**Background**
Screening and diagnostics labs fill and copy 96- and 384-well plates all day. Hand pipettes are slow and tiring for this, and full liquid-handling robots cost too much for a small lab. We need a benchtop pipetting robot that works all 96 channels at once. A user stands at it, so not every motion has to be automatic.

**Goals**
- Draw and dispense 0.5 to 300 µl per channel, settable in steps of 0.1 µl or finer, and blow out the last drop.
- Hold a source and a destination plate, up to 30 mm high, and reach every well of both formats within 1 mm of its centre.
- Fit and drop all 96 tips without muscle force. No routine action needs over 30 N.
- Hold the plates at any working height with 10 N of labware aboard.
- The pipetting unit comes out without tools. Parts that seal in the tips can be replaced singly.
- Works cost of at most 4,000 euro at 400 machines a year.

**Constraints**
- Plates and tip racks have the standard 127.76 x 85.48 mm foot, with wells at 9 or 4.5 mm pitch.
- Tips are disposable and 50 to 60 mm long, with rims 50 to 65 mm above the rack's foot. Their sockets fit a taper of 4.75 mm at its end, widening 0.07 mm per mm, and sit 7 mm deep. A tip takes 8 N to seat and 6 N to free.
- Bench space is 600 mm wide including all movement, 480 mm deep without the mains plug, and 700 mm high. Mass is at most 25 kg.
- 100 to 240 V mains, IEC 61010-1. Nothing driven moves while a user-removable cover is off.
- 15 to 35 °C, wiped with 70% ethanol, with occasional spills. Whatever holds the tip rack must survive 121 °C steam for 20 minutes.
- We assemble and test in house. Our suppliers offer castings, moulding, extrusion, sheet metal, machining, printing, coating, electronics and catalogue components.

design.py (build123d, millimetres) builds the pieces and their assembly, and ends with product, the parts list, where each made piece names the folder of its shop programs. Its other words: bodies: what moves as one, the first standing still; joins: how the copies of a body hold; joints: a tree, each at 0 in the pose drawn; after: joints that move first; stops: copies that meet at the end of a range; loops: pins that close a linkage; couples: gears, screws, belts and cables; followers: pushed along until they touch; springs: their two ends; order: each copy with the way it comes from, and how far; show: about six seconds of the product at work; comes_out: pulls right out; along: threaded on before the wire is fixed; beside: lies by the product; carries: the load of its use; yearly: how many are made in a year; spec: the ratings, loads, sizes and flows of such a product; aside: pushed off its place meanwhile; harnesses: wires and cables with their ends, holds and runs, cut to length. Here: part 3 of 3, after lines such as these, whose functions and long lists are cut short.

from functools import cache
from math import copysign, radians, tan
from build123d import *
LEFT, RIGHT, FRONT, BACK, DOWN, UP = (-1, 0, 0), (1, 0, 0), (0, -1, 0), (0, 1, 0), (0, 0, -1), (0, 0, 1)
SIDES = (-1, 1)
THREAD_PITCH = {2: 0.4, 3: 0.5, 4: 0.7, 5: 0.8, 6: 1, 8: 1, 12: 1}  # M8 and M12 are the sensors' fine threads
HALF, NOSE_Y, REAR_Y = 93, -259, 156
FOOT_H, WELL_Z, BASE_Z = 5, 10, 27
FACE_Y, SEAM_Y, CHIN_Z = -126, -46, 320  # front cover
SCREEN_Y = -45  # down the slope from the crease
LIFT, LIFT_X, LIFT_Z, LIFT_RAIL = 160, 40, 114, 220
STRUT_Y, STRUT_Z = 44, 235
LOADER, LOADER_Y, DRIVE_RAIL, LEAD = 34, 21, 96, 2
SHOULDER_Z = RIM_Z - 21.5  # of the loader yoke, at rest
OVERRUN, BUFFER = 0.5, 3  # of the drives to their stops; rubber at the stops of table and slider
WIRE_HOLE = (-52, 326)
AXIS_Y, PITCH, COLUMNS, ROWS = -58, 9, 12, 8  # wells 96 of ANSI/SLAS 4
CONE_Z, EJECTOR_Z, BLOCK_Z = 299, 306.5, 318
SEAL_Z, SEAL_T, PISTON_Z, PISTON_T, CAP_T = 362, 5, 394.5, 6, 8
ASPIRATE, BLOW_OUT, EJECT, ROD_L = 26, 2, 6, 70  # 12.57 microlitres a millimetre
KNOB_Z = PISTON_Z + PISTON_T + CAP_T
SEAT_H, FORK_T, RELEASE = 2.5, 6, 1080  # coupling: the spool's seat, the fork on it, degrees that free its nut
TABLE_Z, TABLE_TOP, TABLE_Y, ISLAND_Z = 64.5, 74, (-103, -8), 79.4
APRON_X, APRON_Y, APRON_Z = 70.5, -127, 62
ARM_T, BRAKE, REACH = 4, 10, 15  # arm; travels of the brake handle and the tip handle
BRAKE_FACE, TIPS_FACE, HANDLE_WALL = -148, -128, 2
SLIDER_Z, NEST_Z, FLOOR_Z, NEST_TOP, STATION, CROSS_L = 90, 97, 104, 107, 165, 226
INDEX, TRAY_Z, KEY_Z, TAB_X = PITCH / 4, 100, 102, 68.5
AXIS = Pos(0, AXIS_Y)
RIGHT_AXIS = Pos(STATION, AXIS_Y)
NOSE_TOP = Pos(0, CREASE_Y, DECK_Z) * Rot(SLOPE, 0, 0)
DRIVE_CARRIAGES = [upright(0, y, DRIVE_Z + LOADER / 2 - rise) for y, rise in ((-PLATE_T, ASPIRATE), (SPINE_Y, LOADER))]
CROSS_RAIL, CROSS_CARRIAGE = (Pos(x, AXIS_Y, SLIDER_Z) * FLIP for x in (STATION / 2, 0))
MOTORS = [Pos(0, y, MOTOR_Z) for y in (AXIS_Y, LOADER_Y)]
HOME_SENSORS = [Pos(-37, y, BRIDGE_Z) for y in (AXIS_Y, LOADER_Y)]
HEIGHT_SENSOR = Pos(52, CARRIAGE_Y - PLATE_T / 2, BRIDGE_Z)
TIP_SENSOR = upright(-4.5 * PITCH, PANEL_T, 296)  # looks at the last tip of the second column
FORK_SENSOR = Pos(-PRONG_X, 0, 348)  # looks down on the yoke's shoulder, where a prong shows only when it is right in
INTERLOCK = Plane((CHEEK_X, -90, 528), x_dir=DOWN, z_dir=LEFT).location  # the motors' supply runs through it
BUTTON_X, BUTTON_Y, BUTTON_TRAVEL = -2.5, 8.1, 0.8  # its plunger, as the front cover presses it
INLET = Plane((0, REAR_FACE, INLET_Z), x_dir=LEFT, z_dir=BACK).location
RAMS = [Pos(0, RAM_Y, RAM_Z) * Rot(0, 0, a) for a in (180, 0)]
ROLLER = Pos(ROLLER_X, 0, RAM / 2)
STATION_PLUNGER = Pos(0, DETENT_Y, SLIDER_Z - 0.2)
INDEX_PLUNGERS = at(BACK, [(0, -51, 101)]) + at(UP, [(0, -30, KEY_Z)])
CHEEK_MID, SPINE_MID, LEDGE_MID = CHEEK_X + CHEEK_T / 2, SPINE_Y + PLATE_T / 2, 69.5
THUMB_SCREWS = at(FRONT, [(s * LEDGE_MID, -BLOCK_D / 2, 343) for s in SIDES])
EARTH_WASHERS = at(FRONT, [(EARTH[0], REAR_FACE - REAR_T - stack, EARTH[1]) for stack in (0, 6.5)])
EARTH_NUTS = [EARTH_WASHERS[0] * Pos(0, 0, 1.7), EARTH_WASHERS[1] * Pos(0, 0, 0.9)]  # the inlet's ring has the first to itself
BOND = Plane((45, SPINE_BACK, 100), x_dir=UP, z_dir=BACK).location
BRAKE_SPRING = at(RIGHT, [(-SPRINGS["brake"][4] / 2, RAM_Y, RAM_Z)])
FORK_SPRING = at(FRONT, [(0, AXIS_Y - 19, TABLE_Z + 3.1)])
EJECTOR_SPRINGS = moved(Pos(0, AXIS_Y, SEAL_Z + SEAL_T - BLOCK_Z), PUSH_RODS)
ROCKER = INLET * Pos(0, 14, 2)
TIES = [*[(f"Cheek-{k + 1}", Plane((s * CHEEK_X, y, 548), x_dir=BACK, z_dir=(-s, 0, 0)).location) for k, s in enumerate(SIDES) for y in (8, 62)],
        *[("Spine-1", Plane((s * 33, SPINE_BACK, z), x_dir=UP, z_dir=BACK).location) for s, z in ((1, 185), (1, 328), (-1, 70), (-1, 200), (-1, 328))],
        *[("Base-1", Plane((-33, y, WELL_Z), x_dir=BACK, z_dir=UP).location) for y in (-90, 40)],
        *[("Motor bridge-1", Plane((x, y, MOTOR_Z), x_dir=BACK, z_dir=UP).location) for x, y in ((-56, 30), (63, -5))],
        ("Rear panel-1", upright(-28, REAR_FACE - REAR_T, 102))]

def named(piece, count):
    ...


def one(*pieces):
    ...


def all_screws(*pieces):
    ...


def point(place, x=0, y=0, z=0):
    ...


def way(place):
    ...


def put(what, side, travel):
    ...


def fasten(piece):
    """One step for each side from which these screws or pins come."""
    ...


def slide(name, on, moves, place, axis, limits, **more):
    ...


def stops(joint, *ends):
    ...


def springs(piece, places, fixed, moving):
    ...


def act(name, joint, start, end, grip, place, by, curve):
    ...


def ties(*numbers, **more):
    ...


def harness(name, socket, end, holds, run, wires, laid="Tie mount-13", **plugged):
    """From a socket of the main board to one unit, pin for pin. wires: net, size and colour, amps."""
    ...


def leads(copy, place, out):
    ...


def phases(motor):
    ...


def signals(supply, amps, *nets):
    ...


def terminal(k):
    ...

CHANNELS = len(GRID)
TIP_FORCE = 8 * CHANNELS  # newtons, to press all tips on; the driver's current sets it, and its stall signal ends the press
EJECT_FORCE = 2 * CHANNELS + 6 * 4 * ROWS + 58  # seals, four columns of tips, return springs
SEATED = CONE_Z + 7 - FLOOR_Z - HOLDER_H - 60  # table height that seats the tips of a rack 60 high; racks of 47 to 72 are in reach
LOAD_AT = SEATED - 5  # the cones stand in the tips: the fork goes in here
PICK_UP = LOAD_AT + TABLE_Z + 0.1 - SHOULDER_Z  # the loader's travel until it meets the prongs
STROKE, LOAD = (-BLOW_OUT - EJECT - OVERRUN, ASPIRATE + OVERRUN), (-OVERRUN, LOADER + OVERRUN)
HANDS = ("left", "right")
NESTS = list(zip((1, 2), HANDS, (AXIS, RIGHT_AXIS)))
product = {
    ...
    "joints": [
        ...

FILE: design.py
        slide("brake", "table", "brake", [0, AXIS_Y, TABLE_TOP], FRONT, [0, BRAKE], holds_by=one("Brake roller", "Brake slide")),
        *[slide(f"{side} shoe", "table", f"{side} ram", point(p), (-s, 0, 0), [0, 1.1]) for side, s, p in zip(HANDS, SIDES, RAMS)],
        *[{"name": f"{side} roll", "type": "hinge", "on": f"{side} ram", "moves": f"{side} roller", "at": point(p * ROLLER), "axis": UP} for side, p in zip(HANDS, RAMS)],
        slide("tips", "table", "fork", [0, AXIS_Y, TABLE_Z], BACK, [0, REACH], after={"lift": LOAD_AT}),
        slide("station", "table", "slider", point(CROSS_CARRIAGE), LEFT, [0, STATION], holds_by=one("Station ball", "Slider")),
        *[slide(f"{side} column", "slider", f"{side} key", point(nest, z=NEST_Z), RIGHT, [-INDEX, INDEX],
                holds_by=[f"Index ball-{2 * k - 1}", f"Cross key-{k}"]) for k, side, nest in NESTS],
        *[slide(f"{side} row", f"{side} key", f"{side} tray", point(nest, z=KEY_Z), BACK, [-INDEX, INDEX],
                holds_by=[f"Index ball-{2 * k}", f"Index tray-{k}"]) for k, side, nest in NESTS],
        slide("station click", "table", "station ball", point(STATION_PLUNGER), DOWN, [-0.1, 0.9]),
        *[slide(f"{side} column click", "slider", f"{side} column ball", point(nest * INDEX_PLUNGERS[0]), FRONT, [-0.45, 0.35]) for _, side, nest in NESTS],
        *[slide(f"{side} row click", f"{side} key", f"{side} row ball", point(nest * INDEX_PLUNGERS[1]), DOWN, [-0.45, 0.35]) for _, side, nest in NESTS],
        {"name": "piston motor", "type": "hinge", "on": "frame", "moves": "piston screw", "at": point(MOTORS[0]), "axis": DOWN,
         "range": [v * 360 / LEAD for v in STROKE]},
        {"name": "loader motor", "type": "hinge", "on": "frame", "moves": "loader screw", "at": point(MOTORS[1]), "axis": DOWN, "range": [v * 360 / LEAD for v in LOAD]},
        slide("drive", "frame", "crosshead", point(DRIVE_CARRIAGES[0]), UP, STROKE),
        slide("load", "frame", "loader", point(DRIVE_CARRIAGES[1]), UP, LOAD),
        slide("cover", "frame", "cover", [0, FACE_Y, 440], FRONT, [0, 90], loose=True, holds_by=one("Cover magnet", "Frame magnet")),
        *[{"name": f"{side} lock", "type": "screw", "on": "frame", "moves": f"{side} thumb screw", "at": point(AXIS * p), "axis": FRONT,
           "pitch": THREAD_PITCH[4], "range": [0, 3240], "comes_out": True, "after": {"cover": 90}} for side, p in zip(HANDS, THUMB_SCREWS)],
        slide("head", "frame", "head", [0, AXIS_Y, SEAL_Z], FRONT, [0, 90], comes_out=True,
              after={"cover": 90, "coupling": RELEASE, "left lock": 3240, "right lock": 3240}),
        slide("stroke", "head", "pistons", [0, AXIS_Y, PISTON_Z], UP, STROKE),
        {"name": "coupling", "type": "screw", "on": "pistons", "moves": "coupling nut", "at": [0, AXIS_Y, KNOB_Z], "axis": UP,
         "pitch": THREAD_PITCH[5], "range": [0, 2250], "comes_out": True, "after": {"cover": 90}},
        slide("interlock", "frame", "interlock plunger", point(INTERLOCK, BUTTON_X, BUTTON_Y, 3.2), FRONT, [0, BUTTON_TRAVEL]),
        slide("eject", "head", "ejector", [0, AXIS_Y, BLOCK_Z], DOWN, [0, EJECT + OVERRUN]),
        {"name": "mains", "type": "hinge", "on": "frame", "moves": "rocker", "at": point(ROCKER), "axis": UP, "range": [0, 18]},
    ],
    "stops": [
        *stops("lift", (0, "Buffer-1", "Lift stop post-1"), (LIFT, "Buffer-3", "Lift stop post-3")),
        *stops("brake", (0, "Brake slide-1", "Table-1"), (BRAKE, "Brake slide-1", "Table-1")),
        *stops("left shoe", (0, "Brake shoe-1", "Brake strip-1")), *stops("right shoe", (0, "Brake shoe-2", "Brake strip-2")),
        *stops("tips", (0, "Tip fork-1", "Table-1"), (REACH, "Tip fork-1", "Table-1")),
        *stops("station", (0, "Slider stop-1", "Buffer-5"), (STATION, "Slider stop-2", "Buffer-6")),
        *[stop for k, side, _ in NESTS for joint, piece in (("column", "Cross key"), ("row", "Index tray"))
          for stop in stops(f"{side} {joint}", *[(s * INDEX, f"{piece}-{k}", f"Index nest-{k}") for s in SIDES])],
        *stops("drive", (STROKE[0], "Crosshead-1", "Piston stop-1"), (STROKE[1], "Crosshead-1", "Motor bridge-1")),
        *stops("stroke", (STROKE[1], "Piston plate-1", "Guide rod-1")),
        *stops("load", (LOAD[0], "Loader block-1", "Loader stop-1"), (LOAD[1], "Loader block-1", "Motor bridge-1")),
        *stops("head", (0, "Seal plate-1", "Left head ledge-1")),
        *stops("eject", (0, "Ejector plate-1", "Cylinder block-1")),
    ],
    "couples": [
        {"follows": "drive", "drive": "piston motor", "ratio": LEAD / 360, "between": ["Piston nut-1", "Piston lead screw-1"]},
        {"follows": "load", "drive": "loader motor", "ratio": LEAD / 360, "between": ["Lead nut-1", "Loader lead screw-1"]},
    ],
    # the spool slides into the crosshead's fork, and the nut clamps it there
    "loops": [{"between": ["crosshead", "pistons"], "type": "slot", "at": [0, AXIS_Y, KNOB_Z + SEAT_H + FORK_T / 2], "axis": UP, "along": FRONT}],
    "followers": [
        {"joint": "eject", "between": one("Push rod", "Piston plate"), "toward": -1},
        *[{"joint": f"{side} shoe", "between": [c, "Brake slide-1"], "toward": -1} for side, c in zip(HANDS, named("Brake roller", 2))],
        {"joint": "interlock", "between": one("Interlock plunger", "Front cover"), "toward": 1},
        {"joint": "station click", "between": one("Station ball", "Slider"), "toward": -1},
        *[{"joint": f"{side} column click", "between": [f"Index ball-{2 * k - 1}", f"Cross key-{k}"], "toward": -1} for k, side, _ in NESTS],
        *[{"joint": f"{side} row click", "between": [f"Index ball-{2 * k}", f"Index tray-{k}"], "toward": -1} for k, side, _ in NESTS],
    ],
    "springs": [*springs("Brake spring", BRAKE_SPRING, "left ram", "right ram"), *springs("Fork spring", FORK_SPRING, "table", "fork"),
                *springs("Ejector spring", EJECTOR_SPRINGS, "head", "ejector"),
                {"copy": "Gas spring rod-1", "from": ["frame", [0, STRUT_Y, WELL_Z]], "to": ["table", [0, STRUT_Y, STRUT_Z]]}],
    # lead screws, sensors and, from below, the gas spring's rod are turned into their threads
    "order": [
        put("Base-1", UP, 30), put(named("Foot", 4), DOWN, 20),
        {"group": "column", "steps": [
            put("Spine-1", UP, 30), *fasten("Spine rail pin"), put("Earth lock washer-3", BACK, 20), put("Earth tab-1", BACK, 20), *fasten("Bond screw"),
            put(named("Lift rail", 2) + ["Drive rail-2"], FRONT, 30), *fasten("Spine rail screw"),
            put(named("Lift carriage", 2), DOWN, 130), put("Drive carriage-2", UP, 110),
            put(named("Lift stop post", 4) + ["Drive stop post-2"], FRONT, 20), *fasten("Lift stop"), *fasten("Loader stop"),
            put(one("Gas spring rod", "Gas spring tube"), FRONT, 40),
            {"group": "lift", "steps": [put("Lift plate-1", UP, 30), put(["Buffer-1", "Buffer-2"], DOWN, 20), put(["Buffer-3", "Buffer-4"], UP, 20)]},
            put("@lift", FRONT, 40), *fasten("Lift plate screw"), put("Strut nut-1", FRONT, 20),
            {"group": "brake", "steps": [
                put("Brake guide-1", UP, 30), put("Brake spring-1", BACK, 20), put(named("Brake ram", 2), BACK, 20),
                put(named("Roller stud", 2) + named("Brake roller", 2), UP, 20), put("Brake shoe-1", LEFT, 20), put("Brake shoe-2", RIGHT, 20)]},
            put("@brake", FRONT, 40), *fasten("Guide screw"),
            put("Left arm-1", LEFT, 30), put("Right arm-1", RIGHT, 30), *fasten("Arm pin"), *fasten("Arm screw"),
            put("Loader block-1", FRONT, 40), put("Loader yoke-1", FRONT, 130), *fasten("Yoke screw"),
            put(named("Standoff", 4), BACK, 20), put("Main board-1", BACK, 30), *fasten("Main board screw")]},
        {"group": "drive", "steps": [
            put("Head plate-1", UP, 30), *fasten("Piston rail pin"), put("Drive rail-1", FRONT, 30), *fasten("Piston rail screw"),
            put("Drive carriage-1", UP, 110), put("Drive stop post-1", FRONT, 20), *fasten("Piston stop"),
            put("Fork sensor-1", BACK, 20), *fasten("Fork sensor screw"),
            put("Crosshead-1", FRONT, 40), *fasten("Crosshead screw"), put(named("Spacer", 2), DOWN, 20),
            put("Lamp board-1", DOWN, 20), *fasten("Lamp board screw")]},
        put(named("Cheek", 2), UP, 30), *fasten("Base screw"), put("Brake strip-1", RIGHT, 20), put("Brake strip-2", LEFT, 20),
        put("@column", UP, 560), put("@drive", FRONT, 130), put(one("Left head ledge", "Right head ledge"), FRONT, 100),
        *fasten("Frame pin"), *fasten("Frame screw"),
        put(one("Piston nut", "Lead nut"), UP, 120), *fasten("Nut screw"), put("Motor bridge-1", UP, 70), *fasten("Bridge pin"), *fasten("Bridge screw"),
        put(one("Interlock switch", "Interlock plunger"), LEFT, 20), *fasten("Interlock screw"),
        put(named("Home sensor", 2) + one("Height sensor"), UP, 90), put(named("Home sensor nut", 2) + one("Height sensor nut"), UP, 60),
        put(one("Piston motor", "Piston lead screw"), UP, 120), put(one("Loader motor", "Loader lead screw"), UP, 120), *fasten("Motor screw"),
        put("Front board-1", FRONT, 30), *fasten("Front board screw"), put(named("Frame magnet", 4), FRONT, 20),
        *[put(f"Tie mount-{k + 1}", way(place), 25) for k, (_, place) in enumerate(TIES[:-1])],
        {"group": "panel", "steps": [put("Column panel-1", UP, 30), put(named("Slot rim", 2), FRONT, 20),
                                     put("Tip sensor-1", BACK, 20), put("Tip sensor nut-1", FRONT, 20)]},
        put("@panel", FRONT, 280), *fasten("Panel screw"), put("Buffer-5", LEFT, 20), put("Buffer-6", RIGHT, 20),
        {"group": "console", "steps": [put("Console-1", UP, 30), put(one("Screen glass", "Display"), UP, 30)]},
        {"put": ["@console"], "path": [[0, -30, 0], [0, 0, 1], [0, -250, 0]]}, *fasten("Console screw"),
        {"group": "slider", "steps": [
            put("Slider-1", UP, 30), *fasten("Cross rail pin"), put("Cross rail-1", DOWN, 30), *fasten("Cross rail screw"),
            put("Cross carriage-1", LEFT, 140), *fasten("Slider stop"),
            put(named("Cross key", 2), UP, 20), put([f"Index {piece}-{k}" for k in (2, 4) for piece in ("plunger", "ball")], UP, 20),
            put(named("Index nest", 2), UP, 20), put([f"Index {piece}-{k}" for k in (1, 3) for piece in ("plunger", "ball")], FRONT, 20),
            put(named("Index tray", 2), UP, 20), put(named("Index tab", 4), UP, 20), put(named("Tray bar", 4), UP, 20), *fasten("Bar screw")]},
        {"group": "table", "steps": [
            put("Table-1", UP, 30), put("Brake slide-1", UP, 20),
            put(named("Keeper plate", 2), UP, 20), *fasten("Keeper screw"), put("Brake handle-1", UP, 20), *fasten("Handle screw"),
            put(one("Station plunger", "Station ball"), UP, 20), put("@slider", UP, 40), *fasten("Cross carriage screw"),
            put("Tip fork-1", DOWN, 20), put("Fork spring-1", DOWN, 20), put("Floor plate-1", DOWN, 20), *fasten("Floor screw"),
            put("Tip handle-1", FRONT, 40)]},
        {**put("@table", FRONT, 320),  # the rams are squeezed together for the cams to pass
         "aside": {f"{piece}-{k}": [-1.5 * s, 0, 0] for k, s in enumerate(SIDES, 1) for piece in ("Brake ram", "Brake shoe", "Roller stud", "Brake roller")}},
        # these screws are driven with the table raised
        *[{"put": all_screws("Table screw")[k:k + 3], "path": [[12.5 * s, 0, 0], [0, -240, 0]]} for k, s in zip((0, 3), SIDES)],
        put("Table cover-1", FRONT, 260), {"put": all_screws("Table cover screw"), "path": [[0, 0, -12], [0, -240, 0]]},
        {"group": "rear", "steps": [
            put("Rear panel-1", UP, 30), put("Earth stud-1", BACK, 30), put("Tie mount-14", FRONT, 20), put("Power supply-1", FRONT, 40), *fasten("Supply screw"),
            put(one("Mains inlet", "Mains rocker"), BACK, 50), *fasten("Inlet screw"),
            *[put(f"{piece}-{k}", FRONT, 20) for k in (1, 2) for piece in ("Earth lock washer", "Earth nut")]]},
        put("@rear", BACK, 60), *fasten("Rear screw"),
        {"group": "cap", "steps": [put("Top cap-1", UP, 30), put("Light bar-1", DOWN, 30)]},
        put("@cap", UP, 70), *fasten("Top cap screw"),
        {"group": "left shell", "steps": [put("Left shell-1", UP, 30), put(named("Toe nut", 6)[:3], RIGHT, 20)]},
        {"group": "right shell", "steps": [put("Right shell-1", UP, 30), put(named("Toe nut", 6)[3:], LEFT, 20)]},
        put("@left shell", LEFT, 50), put("@right shell", RIGHT, 200), *fasten("Shell screw"), *fasten("Toe screw"),
        {"group": "head", "steps": [
            put("Cylinder block-1", UP, 30), put(named("Nozzle", CHANNELS), DOWN, 20), put(named("O-ring", CHANNELS), UP, 10),
            put("Seal plate-1", UP, 20), put("Ejector plate-1", DOWN, 30),
            put(named("Ejector spring", 4), UP, 30), put(named("Push rod", 4), UP, 90), *fasten("Seal plate screw"),
            put("Piston plate-1", UP, 20), put(named("Guide rod", 2), UP, 90),  # the seal plate's screws are tightened once these locate it
            put(named("Piston", CHANNELS), UP, 80),
            {"group": "thrust", "steps": [put("Thrust plate-1", UP, 20), *fasten("Spool screw"), put("Coupling spool-1", UP, 30),
                                          put("Coupling nut-1", UP, 20), put("Piston pad-1", DOWN, 20)]},
            put("@thrust", UP, 50), *fasten("Thrust plate screw"), put("Head face-1", FRONT, 20), *fasten("Face screw")]},
        put("@head", FRONT, 130), put(named("Thumb screw", 2), FRONT, 40),
        {"group": "cover", "steps": [put("Front cover-1", UP, 30), put(named("Cover magnet", 4), BACK, 70)]},
        put("@cover", FRONT, 100), put("Tip holder-1", UP, 50),
    ],
    "harnesses": [
        {"name": "Mains", "after": "Earth nut-1",
         "ends": {"inlet": {"on": "Mains inlet-1", "by": "spade 4.8", "at": point(INLET, 0, -15.5, -32), "out": FRONT,
                            "pins": {"L": point(INLET, 7, -15.5, -32), "N": point(INLET, -7, -15.5, -32)}},
                  "supply": {"on": "Power supply-1", "by": "fork", "at": terminal(1.5), "out": DOWN, "row": FRONT, "pins": {"L": terminal(1), "N": terminal(2)}}},
         "holds": ties(14), "runs": [{"via": ["inlet", 90, "t14", 50, "supply"], "cover": "sleeve"}],
         "wires": [["L", "inlet.L", "supply.L", "0.75 mm2 brown", 1.75], ["N", "inlet.N", "supply.N", "0.75 mm2 blue", 1.75]]},
        {"name": "Earth", "after": "Earth lock washer-1",
         "ends": {"inlet": {"on": "Mains inlet-1", "by": "spade 4.8", "at": point(INLET, 0, -11.5, -32), "out": FRONT},
                  "stud": {"on": "Earth stud-1", "by": "ring M4", "at": point(EARTH_WASHERS[0], z=0.9), "out": LEFT, "row": FRONT}},
         "runs": [["inlet", 95, "stud"]], "wires": [["PE", "inlet.1", "stud.1", "0.75 mm2 green-yellow"]]},
        # the frame is bare; base and column panel are masked where they are screwed to it
        {"name": "Bond", "after": "Earth nut-1",
         "ends": {"stud": {"on": "Earth stud-1", "by": "ring M4", "at": point(EARTH_NUTS[0], z=3.2), "out": UP, "row": FRONT},
                  "supply": {"on": "Power supply-1", "by": "fork", "at": terminal(3), "out": DOWN, "row": FRONT},
                  "frame": {"on": "Earth tab-1", "by": "spade 6.3", "at": point(BOND, 7.6, 0, 10.9), "out": BACK, "after": "@rear"}},
         "runs": [["frame", 130, "stud"], ["stud", 100, "supply"]],
         "wires": [["PE", "stud.1", f"{end}.1", "0.75 mm2 green-yellow"] for end in ("supply", "frame")]},
        harness("24 V", "J1", {"on": "Power supply-1", "by": "fork", "at": terminal(5.5), "out": DOWN, "row": FRONT, "pins": {"1": terminal(6), "2": terminal(5)}},
                (5, 6), [100, "t5", 148, "t6", 70], [("+24V", "AWG18 red", 2.5), ("GND", "AWG18 black", 2.5)], laid="Earth nut-2", after="@rear"),
        harness("Piston motor", "J2", leads("Piston motor-1", point(MOTORS[0], 28.2, 0, 40), RIGHT), (3, 4), [90, "t3", 60, "t4", 105], phases("P")),
        harness("Loader motor", "J3", leads("Loader motor-1", point(MOTORS[1], 10, 28.2, 40), BACK), (), [120], phases("L")),
        harness("Piston home", "J4", leads("Home sensor-1", point(HOME_SENSORS[0], z=30), UP), (12,), [110, "t12", 105], signals("VM", 0.01, "HOME1")),
        harness("Loader home", "J5", leads("Home sensor-2", point(HOME_SENSORS[1], z=30), UP), (), [120], signals("VM", 0.01, "HOME2")),
        harness("Table height", "J6", leads("Height sensor-1", point(HEIGHT_SENSOR, z=30), UP), (), [130], signals("VM", 0.02, "LEVEL")),
        harness("Screen", "J7", {"on": "Display-1", "by": "JST XH 4", "at": point(NOSE_TOP, 0, SCREEN_Y + 31, -9),
                                 "out": tuple(NOSE_TOP.y_axis.direction), "row": RIGHT},
                (7, 8, 9, 10, 11), [130, "t10", 135, "t11", 80, "t7", 135, "t8", 133, "t9", 65], signals("+5V>OUT5V", 0.4, "TX", "RX")),
        harness("Front", "J8", {"board": "Front board-1", "ref": "J1"}, (1, 2), [105, "t1", 60, "t2", 140], signals("+5V>OUT5V", 0.1, "LIGHT", "COVER", "VBUS", "DM", "DP")),
        harness("Lamp", "J9", {"board": "Lamp board-1", "ref": "J1"}, (), [130, [WIRE_HOLE[0], SPINE_MID, WIRE_HOLE[1]]], signals("+5V>OUT5V", 0.06, "LAMP")),
        harness("Interlock", "J11", leads("Interlock switch-1", point(INTERLOCK, 0, -2.9, 3.2), BACK), (13,), [85, "t13", 150, [67, 31, 526], [66, 75, 522]],
                [("VM", "AWG22 red", 2), ("VMOT", "AWG22 orange", 2)]),
        harness("Tip sensor", "J12", leads("Tip sensor-1", point(TIP_SENSOR, 13, 0, -5), UP), (), [155, [WIRE_HOLE[0] - 3, SPINE_MID, WIRE_HOLE[1] - 3]],
                signals("VM", 0.01, "TIP"), laid="@panel"),
        harness("Fork sensor", "J13", leads("Fork sensor-1", point(FORK_SENSOR, -5, 7, 0), LEFT), (), [155, [WIRE_HOLE[0] + 3, SPINE_MID, WIRE_HOLE[1] + 3]],
                signals("VM", 0.02, "PRONG")),
    ],
    "spec": {
        "size": [345, 415, 620], "grams": 21200, "volts": 230, "watts": 175, "meets": ["ethanol"], "range_c": [15, 35],
        "mates": [["Index tray-1", "SBS nest"], ["Index tray-2", "SBS nest"], ["Tip holder-1", "SBS nest"], ["Cylinder block-1", "pitch 9"]],
        "work": [{"drive": "piston motor", "by": "motor", "out": "drive", "travel": ASPIRATE + BLOW_OUT + EJECT, "newtons": EJECT_FORCE, "rated": 900},
                 {"drive": "loader motor", "by": "motor", "out": "load", "travel": LOADER, "newtons": TIP_FORCE, "rated": 900}],
        "loads": [{"on": "Cylinder block-1", "newtons": TIP_FORCE, "way": UP, "at": [0, AXIS_Y, BLOCK_Z]},
                  {"on": "Loader yoke-1", "newtons": TIP_FORCE, "way": DOWN, "at": [0, 7, SHOULDER_Z]}],
        "acts": [
            act("mains switch", "mains", 0, 18, "Mains rocker-1", point(ROCKER, 7, 0, 4), ["Mains inlet-1"], [[0, 0], [8, 5], [10, -1], [18, 0]]),
            {"act": "plate in nest", "mate": "SBS plate", "at": point(RIGHT_AXIS, z=FLOOR_Z), "hold": "Index tray-2", "by": ["weight of the plate"],
             "curve": [[0, 0], [3, 1]], "source": "worked"},
            act("push slider to other station", "station", 0, STATION, "Slider-1", [250, AXIS_Y, 94.5], ["Station plunger-1", one("Station ball", "Slider"), "rail seals"],
                [[0, 0], [0.1, 16], [1.5, 3], [163, 3], [164.5, -5], [165, 0]]),
            act("pull brake off", "brake", 0, BRAKE, "Brake handle-1", [40, -140, 83], ["Brake spring-1", one("Brake roller", "Brake slide")],
                [[0, 1], [1.8, 1], [2, 18], [8.2, 20], [8.8, -9], [BRAKE, -9]]),
            act("raise table", "lift", 0, LIFT, "Table cover-1", [60, -120, APRON_Z], ["Gas spring rod-1", "rail seals"], [[0, 2], [LIFT, 8]]),
            act("push tip handle", "tips", 0, REACH, "Tip handle-1", [0, TIPS_FACE, 67], ["Fork spring-1"], [[0, 4], [15, 9]]),
            act("index one column", "left column", 0, INDEX, "Index tab-1", [-68.5, -110, 117.5], ["Index plunger-1", one("Index ball", "Cross key")], [[0, 0], [0.1, 5], [1.1, 1], [2, -2], [2.25, 0]]),
            act("index one row", "left row", 0, INDEX, "Index tab-1", [-68.5, -112, 113], ["Index plunger-2", ["Index ball-2", "Index tray-1"]], [[0, 0], [0.1, 5], [1.1, 1], [2, -2], [2.25, 0]]),
            act("pull off front cover", "cover", 0, 90, "Front cover-1", [HALF, -52, 490], named("Cover magnet", 4), [[0, 22], [1, 12], [5, 1], [90, 0]]),
            act("undo coupling nut", "coupling", 0, RELEASE, "Coupling nut-1", [0, AXIS_Y, KNOB_Z + 11], [one("Coupling nut", "Crosshead")], [[0, 450], [30, 10], [RELEASE, 5]]),
            act("undo thumb screw", "left lock", 0, 3240, "Thumb screw-1", point(AXIS * THUMB_SCREWS[0], z=14), [one("Thumb screw", "Head face")], [[0, 300], [30, 10], [3240, 5]]),
            act("slide head out", "head", 0, 90, "Head face-1", [16, -119, 348], [one("Seal plate", "Left head ledge")], [[0, 8], [5, 6], [90, 6]]),
        ],
    },
    "carries": [{"on": ["Index tray-2"], "newtons": 10}],
    "beside": one("Tip holder"),
    "show": [
        {"light": True, "seconds": 0.2},
        {"move": {"brake": BRAKE, "station": STATION}, "seconds": 0.5},
        {"move": {"lift": LOAD_AT}, "seconds": 0.5},
        {"move": {"tips": REACH}, "seconds": 0.2},
        {"move": {"loader motor": PICK_UP * 360 / LEAD}, "seconds": 0.2},
        {"move": {"loader motor": (PICK_UP + SEATED - LOAD_AT) * 360 / LEAD, "lift": SEATED}, "seconds": 0.3},
        {"move": {"loader motor": 0, "tips": 0}, "seconds": 0.2},
        {"move": {"lift": 40}, "seconds": 0.4},
        {"move": {"station": 0}, "seconds": 0.5},
        {"move": {"lift": 150}, "seconds": 0.5},
        {"move": {"piston motor": 24 * 360 / LEAD}, "seconds": 0.5},
        {"move": {"lift": 40}, "seconds": 0.5},
        {"move": {"station": STATION}, "seconds": 0.5},
        {"move": {"lift": 150}, "seconds": 0.5},
        {"move": {"piston motor": -BLOW_OUT * 360 / LEAD}, "seconds": 0.5},
        {"move": {"lift": 0}, "seconds": 0.5},
        {"move": {"piston motor": -(BLOW_OUT + EJECT) * 360 / LEAD}, "seconds": 0.3},
    ],
}
